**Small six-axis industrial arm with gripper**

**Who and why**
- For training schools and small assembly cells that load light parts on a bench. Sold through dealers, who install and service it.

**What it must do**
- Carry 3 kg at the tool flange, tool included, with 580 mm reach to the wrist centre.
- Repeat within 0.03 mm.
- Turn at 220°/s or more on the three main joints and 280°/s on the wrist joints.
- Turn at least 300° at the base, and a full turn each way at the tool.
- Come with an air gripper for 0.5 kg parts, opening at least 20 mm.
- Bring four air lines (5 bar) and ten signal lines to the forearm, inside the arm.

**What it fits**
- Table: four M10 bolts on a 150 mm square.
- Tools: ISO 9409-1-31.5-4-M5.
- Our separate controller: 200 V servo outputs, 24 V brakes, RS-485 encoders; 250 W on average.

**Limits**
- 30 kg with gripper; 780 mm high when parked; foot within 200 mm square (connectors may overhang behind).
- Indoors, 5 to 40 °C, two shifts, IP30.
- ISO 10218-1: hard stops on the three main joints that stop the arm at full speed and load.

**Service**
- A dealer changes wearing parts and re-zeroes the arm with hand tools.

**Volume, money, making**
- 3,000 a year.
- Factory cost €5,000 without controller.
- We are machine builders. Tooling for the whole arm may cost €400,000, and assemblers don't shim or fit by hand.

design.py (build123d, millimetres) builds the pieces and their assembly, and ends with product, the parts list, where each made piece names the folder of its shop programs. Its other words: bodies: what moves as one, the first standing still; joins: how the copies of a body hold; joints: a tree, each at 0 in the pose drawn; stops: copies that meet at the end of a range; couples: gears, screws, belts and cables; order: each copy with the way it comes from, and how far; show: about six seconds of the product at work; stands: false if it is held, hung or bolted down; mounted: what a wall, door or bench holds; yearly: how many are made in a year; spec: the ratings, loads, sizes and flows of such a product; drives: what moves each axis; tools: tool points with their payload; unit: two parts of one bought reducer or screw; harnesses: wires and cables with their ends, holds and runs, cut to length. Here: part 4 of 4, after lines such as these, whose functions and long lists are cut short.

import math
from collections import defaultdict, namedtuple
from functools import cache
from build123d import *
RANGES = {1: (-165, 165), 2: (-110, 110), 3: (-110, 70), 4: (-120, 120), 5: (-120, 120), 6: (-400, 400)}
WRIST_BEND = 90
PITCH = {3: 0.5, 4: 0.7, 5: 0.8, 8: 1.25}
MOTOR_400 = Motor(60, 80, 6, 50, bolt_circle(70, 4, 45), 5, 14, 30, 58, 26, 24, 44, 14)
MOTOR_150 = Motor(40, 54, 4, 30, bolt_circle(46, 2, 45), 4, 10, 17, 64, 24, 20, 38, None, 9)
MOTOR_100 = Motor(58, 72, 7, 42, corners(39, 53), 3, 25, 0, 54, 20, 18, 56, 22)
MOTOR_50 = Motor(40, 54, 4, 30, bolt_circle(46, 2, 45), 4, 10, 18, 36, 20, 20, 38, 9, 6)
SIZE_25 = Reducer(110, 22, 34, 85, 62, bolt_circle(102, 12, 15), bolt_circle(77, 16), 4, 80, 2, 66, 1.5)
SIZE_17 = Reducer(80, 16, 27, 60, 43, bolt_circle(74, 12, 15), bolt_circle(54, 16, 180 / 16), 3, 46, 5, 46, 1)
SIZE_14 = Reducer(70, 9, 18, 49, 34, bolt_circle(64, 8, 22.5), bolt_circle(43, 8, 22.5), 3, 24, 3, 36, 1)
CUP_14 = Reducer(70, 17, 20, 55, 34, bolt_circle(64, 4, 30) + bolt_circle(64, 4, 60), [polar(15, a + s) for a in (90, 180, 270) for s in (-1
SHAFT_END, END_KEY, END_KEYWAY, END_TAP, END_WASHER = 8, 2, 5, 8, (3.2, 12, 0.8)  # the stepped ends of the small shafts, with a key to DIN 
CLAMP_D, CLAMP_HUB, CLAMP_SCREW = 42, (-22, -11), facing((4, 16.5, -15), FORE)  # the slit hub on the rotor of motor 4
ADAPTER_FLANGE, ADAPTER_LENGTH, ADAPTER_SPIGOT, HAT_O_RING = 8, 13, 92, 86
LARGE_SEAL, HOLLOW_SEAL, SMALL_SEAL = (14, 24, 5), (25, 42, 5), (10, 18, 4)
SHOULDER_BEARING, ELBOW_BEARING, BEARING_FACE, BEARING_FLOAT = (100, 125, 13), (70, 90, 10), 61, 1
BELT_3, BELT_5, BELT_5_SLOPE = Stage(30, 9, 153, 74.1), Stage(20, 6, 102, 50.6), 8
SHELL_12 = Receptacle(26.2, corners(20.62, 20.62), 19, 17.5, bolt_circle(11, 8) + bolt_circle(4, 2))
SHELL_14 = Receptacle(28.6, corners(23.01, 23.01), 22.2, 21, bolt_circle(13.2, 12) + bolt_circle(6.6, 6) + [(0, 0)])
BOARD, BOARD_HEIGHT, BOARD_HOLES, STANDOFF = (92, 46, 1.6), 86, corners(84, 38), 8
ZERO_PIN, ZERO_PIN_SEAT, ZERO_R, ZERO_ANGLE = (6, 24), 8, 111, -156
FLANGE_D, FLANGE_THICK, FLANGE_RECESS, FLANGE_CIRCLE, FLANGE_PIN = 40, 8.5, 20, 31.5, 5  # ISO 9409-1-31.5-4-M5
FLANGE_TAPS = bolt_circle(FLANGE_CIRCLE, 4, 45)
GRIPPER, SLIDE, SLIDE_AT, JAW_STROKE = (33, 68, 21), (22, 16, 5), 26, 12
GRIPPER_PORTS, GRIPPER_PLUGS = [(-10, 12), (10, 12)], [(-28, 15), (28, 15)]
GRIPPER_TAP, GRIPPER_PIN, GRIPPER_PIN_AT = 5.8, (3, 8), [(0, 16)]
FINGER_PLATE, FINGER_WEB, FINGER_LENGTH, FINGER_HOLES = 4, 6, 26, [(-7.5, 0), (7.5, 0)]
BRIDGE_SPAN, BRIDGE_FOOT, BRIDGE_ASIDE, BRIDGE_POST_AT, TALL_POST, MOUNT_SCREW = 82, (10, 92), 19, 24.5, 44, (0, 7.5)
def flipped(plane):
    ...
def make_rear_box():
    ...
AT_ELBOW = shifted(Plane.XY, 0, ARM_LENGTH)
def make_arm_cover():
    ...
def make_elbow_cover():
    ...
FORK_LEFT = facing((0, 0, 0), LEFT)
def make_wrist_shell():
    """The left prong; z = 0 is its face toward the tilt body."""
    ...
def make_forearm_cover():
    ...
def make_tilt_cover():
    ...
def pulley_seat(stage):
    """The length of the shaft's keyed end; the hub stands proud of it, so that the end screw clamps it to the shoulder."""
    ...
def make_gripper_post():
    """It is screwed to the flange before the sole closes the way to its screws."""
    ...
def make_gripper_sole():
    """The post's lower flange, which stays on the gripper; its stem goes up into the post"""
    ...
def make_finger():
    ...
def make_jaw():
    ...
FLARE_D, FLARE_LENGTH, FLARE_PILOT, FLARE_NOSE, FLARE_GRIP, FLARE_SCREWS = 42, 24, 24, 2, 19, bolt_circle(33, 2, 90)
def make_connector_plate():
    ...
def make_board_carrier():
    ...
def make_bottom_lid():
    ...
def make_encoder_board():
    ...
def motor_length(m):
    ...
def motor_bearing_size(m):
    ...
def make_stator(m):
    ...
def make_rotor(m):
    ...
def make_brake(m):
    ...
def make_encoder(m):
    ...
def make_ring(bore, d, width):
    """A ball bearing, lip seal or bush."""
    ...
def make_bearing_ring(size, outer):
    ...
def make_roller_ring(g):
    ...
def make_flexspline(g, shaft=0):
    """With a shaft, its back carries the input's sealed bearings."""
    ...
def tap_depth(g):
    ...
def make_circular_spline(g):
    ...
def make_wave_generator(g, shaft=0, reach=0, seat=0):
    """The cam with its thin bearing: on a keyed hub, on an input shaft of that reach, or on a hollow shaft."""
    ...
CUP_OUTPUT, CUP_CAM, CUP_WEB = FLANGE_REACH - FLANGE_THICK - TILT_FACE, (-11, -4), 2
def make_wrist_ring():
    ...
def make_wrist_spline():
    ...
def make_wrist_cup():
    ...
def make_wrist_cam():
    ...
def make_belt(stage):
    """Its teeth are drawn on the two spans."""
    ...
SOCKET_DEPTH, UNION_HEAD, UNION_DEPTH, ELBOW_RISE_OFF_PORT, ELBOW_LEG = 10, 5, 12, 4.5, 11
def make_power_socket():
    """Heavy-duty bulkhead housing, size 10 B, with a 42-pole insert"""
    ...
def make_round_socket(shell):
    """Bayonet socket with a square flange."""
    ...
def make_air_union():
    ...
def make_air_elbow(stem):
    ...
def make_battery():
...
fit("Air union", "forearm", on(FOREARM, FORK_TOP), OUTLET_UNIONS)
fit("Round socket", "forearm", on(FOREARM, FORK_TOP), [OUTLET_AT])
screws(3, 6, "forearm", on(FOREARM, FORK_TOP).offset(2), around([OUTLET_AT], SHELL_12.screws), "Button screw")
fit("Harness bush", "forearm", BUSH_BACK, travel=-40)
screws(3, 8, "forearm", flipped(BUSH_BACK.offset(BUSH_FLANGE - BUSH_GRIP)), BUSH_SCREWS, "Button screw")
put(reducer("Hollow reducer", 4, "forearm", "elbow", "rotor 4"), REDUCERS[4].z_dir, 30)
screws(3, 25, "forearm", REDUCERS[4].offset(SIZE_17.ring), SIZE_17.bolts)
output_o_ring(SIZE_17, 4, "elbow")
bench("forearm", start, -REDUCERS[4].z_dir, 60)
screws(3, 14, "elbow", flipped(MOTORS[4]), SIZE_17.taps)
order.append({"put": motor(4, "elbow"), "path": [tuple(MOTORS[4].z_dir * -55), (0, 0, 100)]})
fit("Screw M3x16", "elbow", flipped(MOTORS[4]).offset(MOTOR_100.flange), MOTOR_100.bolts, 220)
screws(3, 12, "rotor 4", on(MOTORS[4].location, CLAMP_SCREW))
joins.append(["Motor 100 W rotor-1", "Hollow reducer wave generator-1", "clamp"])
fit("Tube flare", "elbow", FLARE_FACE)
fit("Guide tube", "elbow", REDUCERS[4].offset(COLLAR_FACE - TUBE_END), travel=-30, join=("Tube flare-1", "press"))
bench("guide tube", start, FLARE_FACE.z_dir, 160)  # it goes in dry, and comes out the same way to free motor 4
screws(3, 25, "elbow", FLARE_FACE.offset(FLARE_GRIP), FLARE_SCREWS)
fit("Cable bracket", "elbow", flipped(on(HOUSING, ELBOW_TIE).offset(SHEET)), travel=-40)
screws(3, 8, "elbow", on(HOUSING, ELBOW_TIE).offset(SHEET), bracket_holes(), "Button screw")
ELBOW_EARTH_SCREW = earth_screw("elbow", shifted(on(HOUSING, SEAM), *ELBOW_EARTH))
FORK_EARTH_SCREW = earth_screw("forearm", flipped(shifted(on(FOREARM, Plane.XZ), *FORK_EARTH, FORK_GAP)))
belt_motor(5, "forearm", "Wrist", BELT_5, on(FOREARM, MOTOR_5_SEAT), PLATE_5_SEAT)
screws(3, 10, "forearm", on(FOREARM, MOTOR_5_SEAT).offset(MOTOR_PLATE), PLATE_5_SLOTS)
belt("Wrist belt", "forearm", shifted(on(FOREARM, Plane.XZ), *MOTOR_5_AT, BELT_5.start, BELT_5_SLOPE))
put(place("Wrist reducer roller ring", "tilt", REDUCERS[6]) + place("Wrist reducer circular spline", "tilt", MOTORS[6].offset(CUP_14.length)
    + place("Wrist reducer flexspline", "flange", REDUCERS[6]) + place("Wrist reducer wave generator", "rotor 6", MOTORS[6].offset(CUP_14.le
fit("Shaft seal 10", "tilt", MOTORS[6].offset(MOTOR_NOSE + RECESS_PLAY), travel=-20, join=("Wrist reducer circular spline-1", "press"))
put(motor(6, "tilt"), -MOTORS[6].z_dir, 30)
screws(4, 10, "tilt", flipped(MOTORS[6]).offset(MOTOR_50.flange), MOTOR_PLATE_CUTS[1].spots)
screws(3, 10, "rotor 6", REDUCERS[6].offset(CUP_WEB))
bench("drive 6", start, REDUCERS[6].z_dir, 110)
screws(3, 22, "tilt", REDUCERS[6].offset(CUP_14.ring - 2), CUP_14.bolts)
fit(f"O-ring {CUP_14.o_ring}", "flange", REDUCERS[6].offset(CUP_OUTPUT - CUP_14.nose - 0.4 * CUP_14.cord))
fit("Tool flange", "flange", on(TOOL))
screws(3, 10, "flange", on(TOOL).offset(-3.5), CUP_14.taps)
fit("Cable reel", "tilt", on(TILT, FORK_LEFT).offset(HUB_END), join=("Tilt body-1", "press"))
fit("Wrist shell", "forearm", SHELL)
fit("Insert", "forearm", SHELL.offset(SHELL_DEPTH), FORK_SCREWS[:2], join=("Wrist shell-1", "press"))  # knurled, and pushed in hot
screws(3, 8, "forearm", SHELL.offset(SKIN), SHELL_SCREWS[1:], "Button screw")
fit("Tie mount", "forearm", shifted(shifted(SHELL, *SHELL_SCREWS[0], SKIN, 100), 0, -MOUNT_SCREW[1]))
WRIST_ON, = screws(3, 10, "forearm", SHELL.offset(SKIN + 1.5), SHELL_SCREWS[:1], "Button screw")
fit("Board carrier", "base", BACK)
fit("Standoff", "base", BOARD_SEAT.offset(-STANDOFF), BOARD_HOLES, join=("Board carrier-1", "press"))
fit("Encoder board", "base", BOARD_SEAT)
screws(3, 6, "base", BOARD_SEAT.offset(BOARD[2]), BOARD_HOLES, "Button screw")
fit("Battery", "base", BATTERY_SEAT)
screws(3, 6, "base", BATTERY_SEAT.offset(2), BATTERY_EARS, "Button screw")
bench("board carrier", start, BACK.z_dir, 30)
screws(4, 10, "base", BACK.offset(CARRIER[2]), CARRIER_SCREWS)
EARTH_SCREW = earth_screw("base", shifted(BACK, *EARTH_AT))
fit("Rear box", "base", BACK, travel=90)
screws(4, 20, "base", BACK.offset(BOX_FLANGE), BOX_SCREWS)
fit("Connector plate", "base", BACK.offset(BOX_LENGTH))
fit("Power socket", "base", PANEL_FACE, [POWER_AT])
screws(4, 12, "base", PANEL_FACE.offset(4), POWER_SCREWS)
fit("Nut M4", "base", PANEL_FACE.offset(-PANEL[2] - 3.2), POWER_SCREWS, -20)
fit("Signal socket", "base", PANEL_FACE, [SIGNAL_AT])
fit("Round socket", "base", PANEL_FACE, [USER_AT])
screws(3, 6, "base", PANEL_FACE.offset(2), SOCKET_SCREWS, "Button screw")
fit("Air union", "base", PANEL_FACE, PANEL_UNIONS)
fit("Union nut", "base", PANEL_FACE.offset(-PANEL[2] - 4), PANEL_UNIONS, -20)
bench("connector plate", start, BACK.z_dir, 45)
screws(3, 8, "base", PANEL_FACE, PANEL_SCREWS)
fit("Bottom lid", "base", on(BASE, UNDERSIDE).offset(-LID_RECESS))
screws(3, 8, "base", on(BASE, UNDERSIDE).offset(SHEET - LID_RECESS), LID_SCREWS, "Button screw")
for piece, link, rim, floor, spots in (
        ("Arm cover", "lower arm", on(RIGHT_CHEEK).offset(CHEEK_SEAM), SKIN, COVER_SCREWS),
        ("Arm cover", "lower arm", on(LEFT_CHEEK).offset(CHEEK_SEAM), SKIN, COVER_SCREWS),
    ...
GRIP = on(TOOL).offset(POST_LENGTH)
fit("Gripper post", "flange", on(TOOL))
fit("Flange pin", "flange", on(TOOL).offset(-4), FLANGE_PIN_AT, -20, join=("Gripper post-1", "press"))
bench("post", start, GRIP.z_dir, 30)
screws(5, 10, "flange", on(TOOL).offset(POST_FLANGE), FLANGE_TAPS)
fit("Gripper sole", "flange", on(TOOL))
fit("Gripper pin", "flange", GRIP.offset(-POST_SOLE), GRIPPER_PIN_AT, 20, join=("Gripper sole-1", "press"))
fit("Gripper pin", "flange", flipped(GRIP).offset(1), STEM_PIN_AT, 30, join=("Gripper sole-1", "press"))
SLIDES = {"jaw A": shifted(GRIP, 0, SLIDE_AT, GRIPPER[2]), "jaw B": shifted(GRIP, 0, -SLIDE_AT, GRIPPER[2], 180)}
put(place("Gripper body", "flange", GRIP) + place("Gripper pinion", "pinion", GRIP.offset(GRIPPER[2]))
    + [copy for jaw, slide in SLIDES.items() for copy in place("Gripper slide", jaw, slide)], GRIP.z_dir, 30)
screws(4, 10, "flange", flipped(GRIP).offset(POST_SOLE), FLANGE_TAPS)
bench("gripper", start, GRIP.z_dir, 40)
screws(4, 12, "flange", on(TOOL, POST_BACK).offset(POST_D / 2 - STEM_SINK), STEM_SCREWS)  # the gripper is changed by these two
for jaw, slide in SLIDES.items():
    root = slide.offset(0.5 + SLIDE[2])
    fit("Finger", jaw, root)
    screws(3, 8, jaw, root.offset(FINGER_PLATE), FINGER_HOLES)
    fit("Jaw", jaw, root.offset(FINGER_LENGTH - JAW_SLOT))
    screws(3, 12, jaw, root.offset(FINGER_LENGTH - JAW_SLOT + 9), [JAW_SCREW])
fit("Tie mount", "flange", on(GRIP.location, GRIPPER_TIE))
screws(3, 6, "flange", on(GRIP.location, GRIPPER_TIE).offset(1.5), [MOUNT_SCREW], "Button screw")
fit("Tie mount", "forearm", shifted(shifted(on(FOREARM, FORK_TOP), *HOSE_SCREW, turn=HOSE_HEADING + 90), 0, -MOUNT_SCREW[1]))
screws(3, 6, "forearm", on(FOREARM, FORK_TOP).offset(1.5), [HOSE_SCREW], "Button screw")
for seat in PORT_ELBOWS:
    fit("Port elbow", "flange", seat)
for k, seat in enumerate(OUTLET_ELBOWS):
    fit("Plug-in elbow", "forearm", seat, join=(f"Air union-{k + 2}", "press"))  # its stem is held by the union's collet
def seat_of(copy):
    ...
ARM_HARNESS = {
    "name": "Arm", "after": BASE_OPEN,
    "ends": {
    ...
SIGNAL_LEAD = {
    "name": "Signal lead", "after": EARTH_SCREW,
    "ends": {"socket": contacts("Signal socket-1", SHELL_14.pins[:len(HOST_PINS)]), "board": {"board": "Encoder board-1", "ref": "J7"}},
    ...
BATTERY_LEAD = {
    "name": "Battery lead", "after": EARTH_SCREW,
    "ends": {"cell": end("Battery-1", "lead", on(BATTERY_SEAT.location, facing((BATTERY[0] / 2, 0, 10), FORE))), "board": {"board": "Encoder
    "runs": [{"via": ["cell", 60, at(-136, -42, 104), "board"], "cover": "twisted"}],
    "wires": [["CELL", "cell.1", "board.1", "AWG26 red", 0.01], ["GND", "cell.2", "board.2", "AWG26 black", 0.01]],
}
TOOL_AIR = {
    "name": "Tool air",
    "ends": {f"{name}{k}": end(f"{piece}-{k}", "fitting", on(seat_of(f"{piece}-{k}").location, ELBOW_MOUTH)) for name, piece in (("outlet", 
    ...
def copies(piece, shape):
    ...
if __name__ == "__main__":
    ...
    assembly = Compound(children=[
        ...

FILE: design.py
        *copies("Wrist shell", make_wrist_shell()),  # Wrist shell
        *copies("Board carrier", make_board_carrier()),  # Board carrier
        *copies("Encoder board", make_encoder_board()),  # Encoder board
        *copies("Rear box", make_rear_box()),  # Rear box
        *copies("Connector plate", make_connector_plate()),  # Connector plate
        *copies("Bottom lid", make_bottom_lid()),  # Bottom lid
        *copies("Arm cover", make_arm_cover()),  # Arm cover
        *copies("Elbow cover", make_elbow_cover()),  # Elbow cover
        *copies("Tilt cover", make_tilt_cover()),  # Tilt cover
        *copies("Forearm cover", make_forearm_cover()),  # Forearm cover
        *copies("Gripper post", make_gripper_post()),  # Gripper post
        *copies("Gripper sole", make_gripper_sole()),  # Gripper sole
        *copies("Finger", make_finger()),  # Finger
        *copies("Jaw", make_jaw()),  # Jaw
        *copies("Shaft seal 14", make_ring(*LARGE_SEAL)),  # Shaft seal 14
        *copies("Motor 400 W stator", make_stator(MOTOR_400)),  # Motor 400 W stator
        *copies("Motor 400 W brake", make_brake(MOTOR_400)),  # Motor 400 W brake
        *copies("Motor 400 W encoder", make_encoder(MOTOR_400)),  # Motor 400 W encoder
        *copies("Motor 400 W bearing", make_ring(*motor_bearing_size(MOTOR_400))),  # Motor 400 W bearing
        *copies("Motor 400 W rotor", make_rotor(MOTOR_400)),  # Motor 400 W rotor
        *copies("O-ring 86", make_o_ring(HAT_O_RING, SIZE_25.cord)),  # O-ring 86
        *copies("Reducer 25 roller ring", make_roller_ring(SIZE_25)),  # Reducer 25 roller ring
        *copies("Reducer 25 flexspline", make_flexspline(SIZE_25)),  # Reducer 25 flexspline
        *copies("Reducer 25 circular spline", make_circular_spline(SIZE_25)),  # Reducer 25 circular spline
        *copies("Reducer 25 wave generator", make_wave_generator(SIZE_25)),  # Reducer 25 wave generator
        *copies("O-ring 66", make_o_ring(SIZE_25.o_ring, SIZE_25.cord)),  # O-ring 66
        *copies("Zero pin", make_pin(*ZERO_PIN)),  # Zero pin
        *copies("Dowel", make_pin(5, 12)),  # Dowel
        *copies("Tie mount", make_tie_mount()),  # Tie mount
        *copies("Reducer 17 roller ring", make_roller_ring(SIZE_17)),  # Reducer 17 roller ring
        *copies("Reducer 17 flexspline", make_flexspline(SIZE_17, MOTOR_150.shaft)),  # Reducer 17 flexspline
        *copies("Reducer 17 circular spline", make_circular_spline(SIZE_17)),  # Reducer 17 circular spline
        *copies("Reducer 17 wave generator", make_wave_generator(SIZE_17, MOTOR_150.shaft, REACH_3, pulley_seat(BELT_3))),  # Reducer 17 wave generator
        *copies("Motor 150 W stator", make_stator(MOTOR_150)),  # Motor 150 W stator
        *copies("Motor 150 W brake", make_brake(MOTOR_150)),  # Motor 150 W brake
        *copies("Motor 150 W encoder", make_encoder(MOTOR_150)),  # Motor 150 W encoder
        *copies("Motor 150 W bearing", make_ring(*motor_bearing_size(MOTOR_150))),  # Motor 150 W bearing
        *copies("Motor 150 W rotor", make_rotor(MOTOR_150)),  # Motor 150 W rotor
        *copies("Elbow belt", make_belt(BELT_3)),  # Elbow belt
        *copies("O-ring 46", make_o_ring(SIZE_17.o_ring, SIZE_17.cord)),  # O-ring 46
        *copies("Shoulder bearing inner ring", make_bearing_ring(SHOULDER_BEARING, outer=False)),  # Shoulder bearing inner ring
        *copies("Shoulder bearing outer ring", make_bearing_ring(SHOULDER_BEARING, outer=True)),  # Shoulder bearing outer ring
        *copies("Elbow bearing inner ring", make_bearing_ring(ELBOW_BEARING, outer=False)),  # Elbow bearing inner ring
        *copies("Elbow bearing outer ring", make_bearing_ring(ELBOW_BEARING, outer=True)),  # Elbow bearing outer ring
        *copies("Reducer 14 roller ring", make_roller_ring(SIZE_14)),  # Reducer 14 roller ring
        *copies("Reducer 14 flexspline", make_flexspline(SIZE_14, MOTOR_50.shaft)),  # Reducer 14 flexspline
        *copies("Reducer 14 circular spline", make_circular_spline(SIZE_14)),  # Reducer 14 circular spline
        *copies("Reducer 14 wave generator", make_wave_generator(SIZE_14, MOTOR_50.shaft, REACH_5, pulley_seat(BELT_5))),  # Reducer 14 wave generator
        *copies("O-ring 36", make_o_ring(SIZE_14.o_ring, SIZE_14.cord)),  # O-ring 36
        *copies("Motor 50 W stator", make_stator(MOTOR_50)),  # Motor 50 W stator
        *copies("Motor 50 W brake", make_brake(MOTOR_50)),  # Motor 50 W brake
        *copies("Motor 50 W encoder", make_encoder(MOTOR_50)),  # Motor 50 W encoder
        *copies("Motor 50 W bearing", make_ring(*motor_bearing_size(MOTOR_50))),  # Motor 50 W bearing
        *copies("Motor 50 W rotor", make_rotor(MOTOR_50)),  # Motor 50 W rotor
        *copies("Wrist belt", make_belt(BELT_5)),  # Wrist belt
        *copies("Air union", make_air_union()),  # Air union
        *copies("Round socket", make_round_socket(SHELL_12)),  # Round socket
        *copies("Signal socket", make_round_socket(SHELL_14)),  # Signal socket
        *copies("Shaft seal 25", make_ring(*HOLLOW_SEAL)),  # Shaft seal 25
        *copies("Hollow reducer roller ring", make_roller_ring(SIZE_17)),  # Hollow reducer roller ring
        *copies("Hollow reducer flexspline", make_flexspline(SIZE_17, MOTOR_100.shaft)),  # Hollow reducer flexspline
        *copies("Hollow reducer circular spline", make_circular_spline(SIZE_17)),  # Hollow reducer circular spline
        *copies("Hollow reducer wave generator", make_wave_generator(SIZE_17, MOTOR_100.shaft)),  # Hollow reducer wave generator
        *copies("Motor 100 W stator", make_stator(MOTOR_100)),  # Motor 100 W stator
        *copies("Motor 100 W brake", make_brake(MOTOR_100)),  # Motor 100 W brake
        *copies("Motor 100 W encoder", make_encoder(MOTOR_100)),  # Motor 100 W encoder
        *copies("Motor 100 W bearing", make_ring(*motor_bearing_size(MOTOR_100))),  # Motor 100 W bearing
        *copies("Motor 100 W rotor", make_rotor(MOTOR_100)),  # Motor 100 W rotor
        *copies("Wrist reducer roller ring", make_wrist_ring()),  # Wrist reducer roller ring
        *copies("Wrist reducer circular spline", make_wrist_spline()),  # Wrist reducer circular spline
        *copies("Wrist reducer flexspline", make_wrist_cup()),  # Wrist reducer flexspline
        *copies("Wrist reducer wave generator", make_wrist_cam()),  # Wrist reducer wave generator
        *copies("Shaft seal 10", make_ring(*SMALL_SEAL)),  # Shaft seal 10
        *copies("O-ring 9", make_o_ring(CUP_14.o_ring, CUP_14.cord)),  # O-ring 9
        *copies("Insert", make_sleeve(3, 4, -4, 0)),  # Insert
        *copies("Standoff", make_sleeve(3, 4.2, 0, STANDOFF)),  # Standoff
        *copies("Battery", make_battery()),  # Battery
        *copies("Earth washer", make_sleeve(4.3, 8, 0, 1)),  # Earth washer
        *copies("Power socket", make_power_socket()),  # Power socket
        *copies("Nut M4", make_nut(4, 7, 3.2)),  # Nut M4
        *copies("Union nut", make_nut(8, 13, 4)),  # Union nut
        *copies("Flange pin", make_pin(FLANGE_PIN, 8)),  # Flange pin
        *copies("Gripper pin", make_pin(*GRIPPER_PIN)),  # Gripper pin
        *copies("Gripper body", make_gripper_body()),  # Gripper body
        *copies("Gripper pinion", make_gripper_pinion()),  # Gripper pinion
        *copies("Gripper slide", make_gripper_slide()),  # Gripper slide
        *copies("Port elbow", make_air_elbow(5)),  # Port elbow
        *copies("Plug-in elbow", make_air_elbow(4)),  # Plug-in elbow
        *copies("Button screw M3x8", make_screw(3, 8, button=True)),  # Button screw M3x8
        *copies("Screw M5x12", make_screw(5, 12)),  # Screw M5x12
        *copies("Screw M4x40", make_screw(4, 40)),  # Screw M4x40
        *copies("Screw M3x12", make_screw(3, 12)),  # Screw M3x12
        *copies("Screw M4x18", make_screw(4, 18)),  # Screw M4x18
        *copies("Screw M5x16", make_screw(5, 16)),  # Screw M5x16
        *copies("Screw M3x25", make_screw(3, 25)),  # Screw M3x25
        *copies("End washer", make_sleeve(*END_WASHER[:2], 0, END_WASHER[2])),  # End washer
        *copies("Screw M4x16", make_screw(4, 16)),  # Screw M4x16
        *copies("Screw M4x8", make_screw(4, 8)),  # Screw M4x8
        *copies("Screw M4x10", make_screw(4, 10)),  # Screw M4x10
        *copies("Screw M3x14", make_screw(3, 14)),  # Screw M3x14
        *copies("Button screw M3x10", make_screw(3, 10, button=True)),  # Button screw M3x10
        *copies("Screw M3x10", make_screw(3, 10)),  # Screw M3x10
        *copies("Button screw M3x6", make_screw(3, 6, button=True)),  # Button screw M3x6
        *copies("Screw M3x16", make_screw(3, 16)),  # Screw M3x16
        *copies("Screw M3x8", make_screw(3, 8)),  # Screw M3x8
        *copies("Screw M3x22", make_screw(3, 22)),  # Screw M3x22
        *copies("Screw M4x20", make_screw(4, 20)),  # Screw M4x20
        *copies("Screw M4x12", make_screw(4, 12)),  # Screw M4x12
        *copies("Screw M5x10", make_screw(5, 10)),  # Screw M5x10
    ])


def made(material, finish, *names):
    return {name: {"folder": name.lower().replace(" ", "_"), "material": material, "finish": finish} for name in names}


def taps(m, spots, start, end, plane=Plane.XY, male=False):
    return [{"male": male, "d": m, "pitch": PITCH[m], "from": tuple(plane.from_local_coords((*s, start))), "to": tuple(plane.from_local_coords((*s, end)))} for s in spots]


def unit(name, bought, parts):
    """The parts of a bought unit, each as (grams, finish, tapped holes)."""
    cases = {"encoder": "PBT-GF30", "body": "aluminium"}
    return {f"{name} {part}": {"bought": bought, "material": cases.get(part, "steel"), "grams": grams, "finish": finish, "threads": threads}
            for part, (grams, finish, threads) in parts.items()}


def servo(watts, torque, stator, rotor, bearing, brake, encoder):
    m = MOTOR_OF[watts]
    end = taps(3, [(0, 0)], m.reach, m.reach - END_TAP) if m.seat else taps(5, [(0, 0)], m.reach, m.reach - 11) if m.reach else taps(3, [(0, 0)], -4.5, -15, CLAMP_SCREW)
    tail = [] if m.reach else taps(3, FLARE_SCREWS, -motor_length(m), 7.5 - motor_length(m))
    return unit(f"Motor {watts} W", f"AC servo motor 200 V {watts} W {torque} N m with {'keyed shaft' if m.reach else 'hollow shaft, clamp hub'}, 24 V holding brake and absolute encoder",
                {"stator": (stator, "#2b2d30 paint", []), "rotor": (rotor, "steel", end), "bearing": (bearing, "steel", []),
                 "brake": (brake, "aluminium", []), "encoder": (encoder, "#8c1c1c plastic", tail)})


def strain_wave(name, bought, g, rollers, flexspline, spline, cam, reach=0):
    end = taps(3, [(0, 0)], -reach, END_TAP - reach) if reach else []
    return unit(name, f"strain wave reducer {bought}, with crossed-roller bearing",
                {"roller ring": (rollers, "blackened steel", []), "flexspline": (flexspline, "steel", []),
                 "circular spline": (spline, "steel", taps(g.screw, g.taps, g.length, g.length - tap_depth(g))), "wave generator": (cam, "steel", end)})


def hinge(name, carrier, body, plane, limits=None):
    return {"name": name, "type": "hinge", "on": carrier, "moves": body, "at": tuple(plane.origin), "axis": tuple(plane.z_dir), **({"range": limits} if limits else {})}


def geared(follower, axis, ratio, name, copy=1):
    return {"follows": follower, "drive": f"axis {axis}", "ratio": ratio, "between": [f"{name} wave generator-{copy}", f"{name} {'circular spline' if ratio > 0 else 'flexspline'}-{copy}"], "unit": True}


def drive(axis, copy, rated, peak, speed):
    return {"joint": f"axis {axis}", "by": [f"Motor {WATTS[axis]} W {part}-{copy}" for part in ("stator", "rotor")], "rated": rated, "peak": peak, "speed": speed, "brake": True}


def pose(seconds, *angles, grip=0):
    return {"move": {**{f"axis {k + 1}": angle for k, angle in enumerate(angles)}, "grip": grip}, "seconds": seconds}


WHITE, GRIPPER_NAME = "#f1f0ea", "low-profile parallel gripper: twin pneumatic cylinder, 12 mm bore, 24 mm stroke, with rack and pinion"

product = {
    "name": "Six-axis industrial arm, 3 kg, 580 mm, with gripper",
    "yearly": 3000,

    "pieces": {
        # The castings are solution treated and aged to T6 before they are milled
        **made("aluminium A356", f"{WHITE} paint", "Base", "Rear box", "Swing plate", "Shoulder housing", "Drive cheek", "Cable cheek", "Elbow housing", "Forearm fork", "Tilt body"),
        **made("PC-ABS V0", f"{WHITE} plastic", "Arm cover", "Elbow cover", "Forearm cover", "Wrist shell", "Tilt cover"),
        **made("aluminium 6061-T6", "aluminium", "Drive adapter", "Elbow pulley", "Wrist pulley", "Gripper post", "Gripper sole", "Finger", "Jaw"),
        **made("steel C45", f"{WHITE} paint", "Stop block"),
        **made("steel C45", "blackened steel", "Tool flange"),
        **made("alloy steel 42CrMo4", "zinc steel", "Stop pin", "Short stop pin"),
        **made("mild steel S235", "zinc steel", "Elbow motor plate", "Wrist motor plate"),
        **made("steel DC01", "zinc steel", "Connector plate", "Board carrier", "Bottom lid", "Cable bracket", "Tall bracket", "Cable bridge"),
        **made("stainless steel 304", "stainless steel", "Guide tube"),
        **made("acetal (POM)", "white plastic", "Tube flare", "Harness bush", "Cable reel"),
        **made("PP", "white plastic", "Loop liner"),
        **made("TPU", "#e4e2da plastic", "Damper"),
        **made("FR4", "green", "Encoder board"),
        **servo(400, 1.27, 860, 250, 25, 320, 70), **servo(150, 0.48, 400, 110, 4, 190, 45),
        **servo(100, 0.32, 310, 140, 21, 190, 55), **servo(50, 0.16, 210, 55, 4, 150, 45),
        **strain_wave("Reducer 25", "size 25, hat type, 120:1", SIZE_25, 550, 190, 420, 150),
        **strain_wave("Reducer 17", "size 17, hat type with input shaft, 100:1", SIZE_17, 250, 160, 190, 100, REACH_3),
        **strain_wave("Hollow reducer", "size 17, hat type with hollow shaft, 80:1", SIZE_17, 250, 140, 190, 130),
        **strain_wave("Reducer 14", "size 14, flat hat type with input shaft, 50:1", SIZE_14, 110, 90, 90, 50, REACH_5),
        **unit("Wrist reducer", "strain wave reducer size 14, cup type with motor flange, 50:1, with crossed-roller bearing", {
            "roller ring": (190, "blackened steel", []), "circular spline": (130, "steel", taps(4, MOTOR_50.bolts, -CUP_14.length, 8 - CUP_14.length)),
            "flexspline": (100, "blackened steel", taps(3, CUP_14.taps, CUP_OUTPUT, CUP_OUTPUT - tap_depth(CUP_14))), "wave generator": (40, "steel", [])}),
        **unit("Gripper", GRIPPER_NAME, {
            "body": (150, "#8b8c8e paint", taps(5, GRIPPER_PORTS, 0, -5, GRIPPER_END) + taps(4, FLANGE_TAPS, 0, GRIPPER_TAP) + taps(3, [MOUNT_SCREW], 0, -5, GRIPPER_TIE)),
            "slide": (20, "steel", taps(3, FINGER_HOLES, 0.5 + SLIDE[2], 0.5)), "pinion": (1, "steel", [])}),
        **unit("Shoulder bearing", "sealed ball bearing 6820 C3, 100 x 125 x 13", {"inner ring": (130, "steel", []), "outer ring": (180, "steel", [])}),
        **unit("Elbow bearing", "sealed ball bearing 6814 C3, 70 x 90 x 10", {"inner ring": (55, "steel", []), "outer ring": (80, "steel", [])}),
        "Elbow belt": {"bought": "toothed belt HTD 396-3M-9", "material": "rubber CR", "finish": "black rubber", "grams": 9},
        "Wrist belt": {"bought": "toothed belt HTD 264-3M-6", "material": "rubber CR", "finish": "black rubber", "grams": 4},
        **{f"Shaft seal {s[0]}": {"bought": "radial shaft seal {} x {} x {} NBR".format(*s), "material": "rubber NBR", "finish": "black rubber", "grams": 3} for s in (LARGE_SEAL, HOLLOW_SEAL, SMALL_SEAL)},
        **{f"O-ring {bore}": {"bought": f"ORING {bore}x{cord}"} for bore, cord in ((HAT_O_RING, SIZE_25.cord), *((g.o_ring, g.cord) for g in (SIZE_25, SIZE_17, SIZE_14, CUP_14)))},
        "Power socket": {"bought": "heavy-duty bulkhead socket 10 B, 42 poles, 250 V 10 A", "material": "aluminium", "finish": "#8b8c8e paint", "grams": 150},
        "Round socket": {"bought": "bayonet flange socket MIL-DTL-26482 12-10, 10 poles, 49 V 2 A, size 20 contacts with reduced crimp barrels for AWG 30 to 26", "material": "zinc", "finish": "nickel", "grams": 18},
        "Signal socket": {"bought": "bayonet flange socket MIL-DTL-26482 14-19, 19 poles, 49 V 2 A, size 20 crimp contacts for AWG 24 to 20", "material": "zinc", "finish": "nickel", "grams": 24},
        "Air union": {"bought": "push-in bulkhead union for 4 mm hose, M8", "material": "brass", "finish": "nickel", "grams": 6, "threads": taps(8, [(0, 0)], 0, -UNION_DEPTH, male=True)},
        "Port elbow": {"bought": "push-in swivel elbow M5 for 4 mm hose", "material": "brass", "finish": "nickel", "grams": 5, "threads": taps(5, [(0, 0)], 0, -4, male=True)},
        "Plug-in elbow": {"bought": "push-in stem elbow for 4 mm hose", "material": "PBT", "finish": "black plastic", "grams": 2},
        "Battery": {"bought": "lithium battery pack 3.6 V 2.6 Ah, primary, with fuse, lead and mounting ears", "material": "ABS", "finish": "#24468c plastic", "grams": 28},
        "Tie mount": {"bought": "cable tie mount 8 x 15 with a 3.4 hole, heat-stabilised", "material": "PA66", "finish": "white plastic", "grams": 0.3},
        "End washer": {"bought": "wide washer {} x {} x {}, hardened".format(*END_WASHER), "material": "steel", "finish": "blackened steel", "grams": 0.7},
        "Earth washer": {"bought": "serrated lock washer DIN 6798 A 4.3", "material": "steel", "finish": "zinc steel", "grams": 0.2},
        "Zero pin": {"bought": "ISO2338 6x24"}, "Dowel": {"bought": "ISO2338 5x12"}, "Flange pin": {"bought": "ISO2338 5x8"}, "Gripper pin": {"bought": "ISO2338 3x8"},
        "Union nut": {"bought": "ISO4035 M8"}, "Nut M4": {"bought": "ISO4032 M4"},
        "Standoff": {"bought": "STANDOFF M3x8"}, "Insert": {"bought": "INSERT M3x4"},
        **{name: {"bought": name.replace("Screw", "ISO4762") + " 12.9 zinc flake", "finish": "zinc steel"} for name in places if name.startswith("Screw")},
        **{name: {"bought": name.replace("Button screw", "ISO7380"), "finish": "zinc steel"} for name in places if name.startswith("Button")},
    },
    "bodies": bodies,
    "joins": joins,
    "joints": [  # each axis has its whole range; the controller bars the poses in which the folded arm would meet the base or its rear box
        hinge("axis 1", "base", "shoulder", REDUCERS[1], RANGES[1]),
        hinge("axis 2", "shoulder", "lower arm", on(LEFT_CHEEK), RANGES[2]),
        hinge("axis 3", "lower arm", "elbow", on(LEFT_CHEEK, AT_ELBOW), RANGES[3]),
        hinge("axis 4", "elbow", "forearm", flipped(REDUCERS[4]), RANGES[4]),
        hinge("axis 5", "forearm", "tilt", on(FOREARM, FORK_LEFT), [end - WRIST_BEND for end in RANGES[5]]),
        hinge("axis 6", "tilt", "flange", on(TOOL), RANGES[6]),
        hinge("rotor 1", "base", "rotor 1", MOTORS[1]),
        hinge("rotor 2", "shoulder", "rotor 2", flipped(MOTORS[2])),
        hinge("input 3", "lower arm", "input 3", REDUCERS[3]),
        hinge("rotor 3", "lower arm", "rotor 3", flipped(MOTORS[3])),
        hinge("rotor 4", "elbow", "rotor 4", MOTORS[4]),
        hinge("input 5", "forearm", "input 5", REDUCERS[5]),
        hinge("rotor 5", "forearm", "rotor 5", flipped(MOTORS[5])),
        hinge("rotor 6", "tilt", "rotor 6", MOTORS[6]),
        hinge("pinion", "flange", "pinion", GRIP),
        *[{"name": name, "type": "slide", "on": "flange", "moves": jaw, "at": tuple(slide.origin), "axis": tuple(-slide.y_dir), "range": [0, JAW_STROKE]}
          for name, (jaw, slide) in zip(("grip", "grip B"), SLIDES.items())],
    ],
    "couples": [
        geared("rotor 1", 1, 121, "Reducer 25"), geared("rotor 2", 2, 121, "Reducer 25", 2), geared("input 3", 3, 101, "Reducer 17"),
        geared("rotor 4", 4, -80, "Hollow reducer"), geared("input 5", 5, 51, "Reducer 14"), geared("rotor 6", 6, -50, "Wrist reducer"),
        {"follows": "rotor 3", "drive": "input 3", "between": ["Elbow pulley-2", "Elbow pulley-1"], "belt": "Elbow belt-1"},
        {"follows": "rotor 5", "drive": "input 5", "between": ["Wrist pulley-2", "Wrist pulley-1"], "belt": "Wrist belt-1"},
        {"follows": "pinion", "drive": "grip", "ratio": 1 / math.radians(PINION_R), "between": ["Gripper pinion-1", "Gripper slide-1"], "unit": True},
        {"follows": "grip B", "drive": "pinion", "ratio": math.radians(PINION_R), "between": ["Gripper slide-2", "Gripper pinion-1"], "unit": True},
    ],
    "stops": [{"joint": name, "at": end, "between": [f"Gripper slide-{k + 1}", "Gripper body-1"]} for k, name in enumerate(("grip", "grip B")) for end in (0, JAW_STROKE)],
    "drives": [  # seal and bearings take 0.12 of motor 4's 0.32 N m; the rest gives 11.2 N m through 80:1 at 70 %
        drive(1, 1, 87, 217, 250), drive(2, 2, 87, 217, 250), drive(3, 1, 31, 70, 250), drive(4, 1, 10, 30, 320), drive(5, 1, 4.8, 12, 320), drive(6, 2, 3.7, 12, 420),
        {"joint": "grip", "by": ["Gripper body-1", "Gripper slide-1"], "rated": 48, "peak": 56, "speed": 100},
    ],
    # The payload includes the tool; the controller's load diagram keeps its moment about the wrist under the 4.8 N m of axis 5
    "tools": [{"on": "Tool flange-1", "at": tuple(TOOL.position), "payload_kg": 3}],
    "harnesses": [ARM_HARNESS, SIGNAL_LEAD, BATTERY_LEAD, TOOL_AIR],
    "order": order,
    "show": [
        pose(1, -85, 30, 0, 0, -30, -85), pose(0.5, -85, 42, 12, 0, -54, -85), pose(0.3, -85, 42, 12, 0, -54, -85, grip=9),
        pose(1.2, 0, -15, -20, 80, -45, 90, grip=9), pose(1.2, 85, 30, 0, 0, -30, 175, grip=9), pose(0.5, 85, 42, 12, 0, -54, 175, grip=9),
        pose(0.3, 85, 42, 12, 0, -54, 175), pose(1, 0, 0, 0, 0, 0, 0),
    ],
    "stands": False,
    "mounted": ["Base-1"],
    "spec": {"grams": 25400,
             "volts": 200, "watts": 250, "ip": 30, "size": [None, None, 700], "mates": [["Tool flange-1", "PCD 31.5"], ["Base-1", "holes 150"]],
             # Lines 2 and 3 shut and open the gripper, from a valve in the cell; lines 1 and 4 are spare
             "flows": [{"of": "air", "bar": 5, "in": tuple(seat_of(f"Air union-{k + 5}").origin), "out": tuple(seat_of(mouth).origin), "bore": 2.4}
                       for k, mouth in enumerate(("Air union-1", "Port elbow-1", "Port elbow-2", "Air union-4"))]},
}
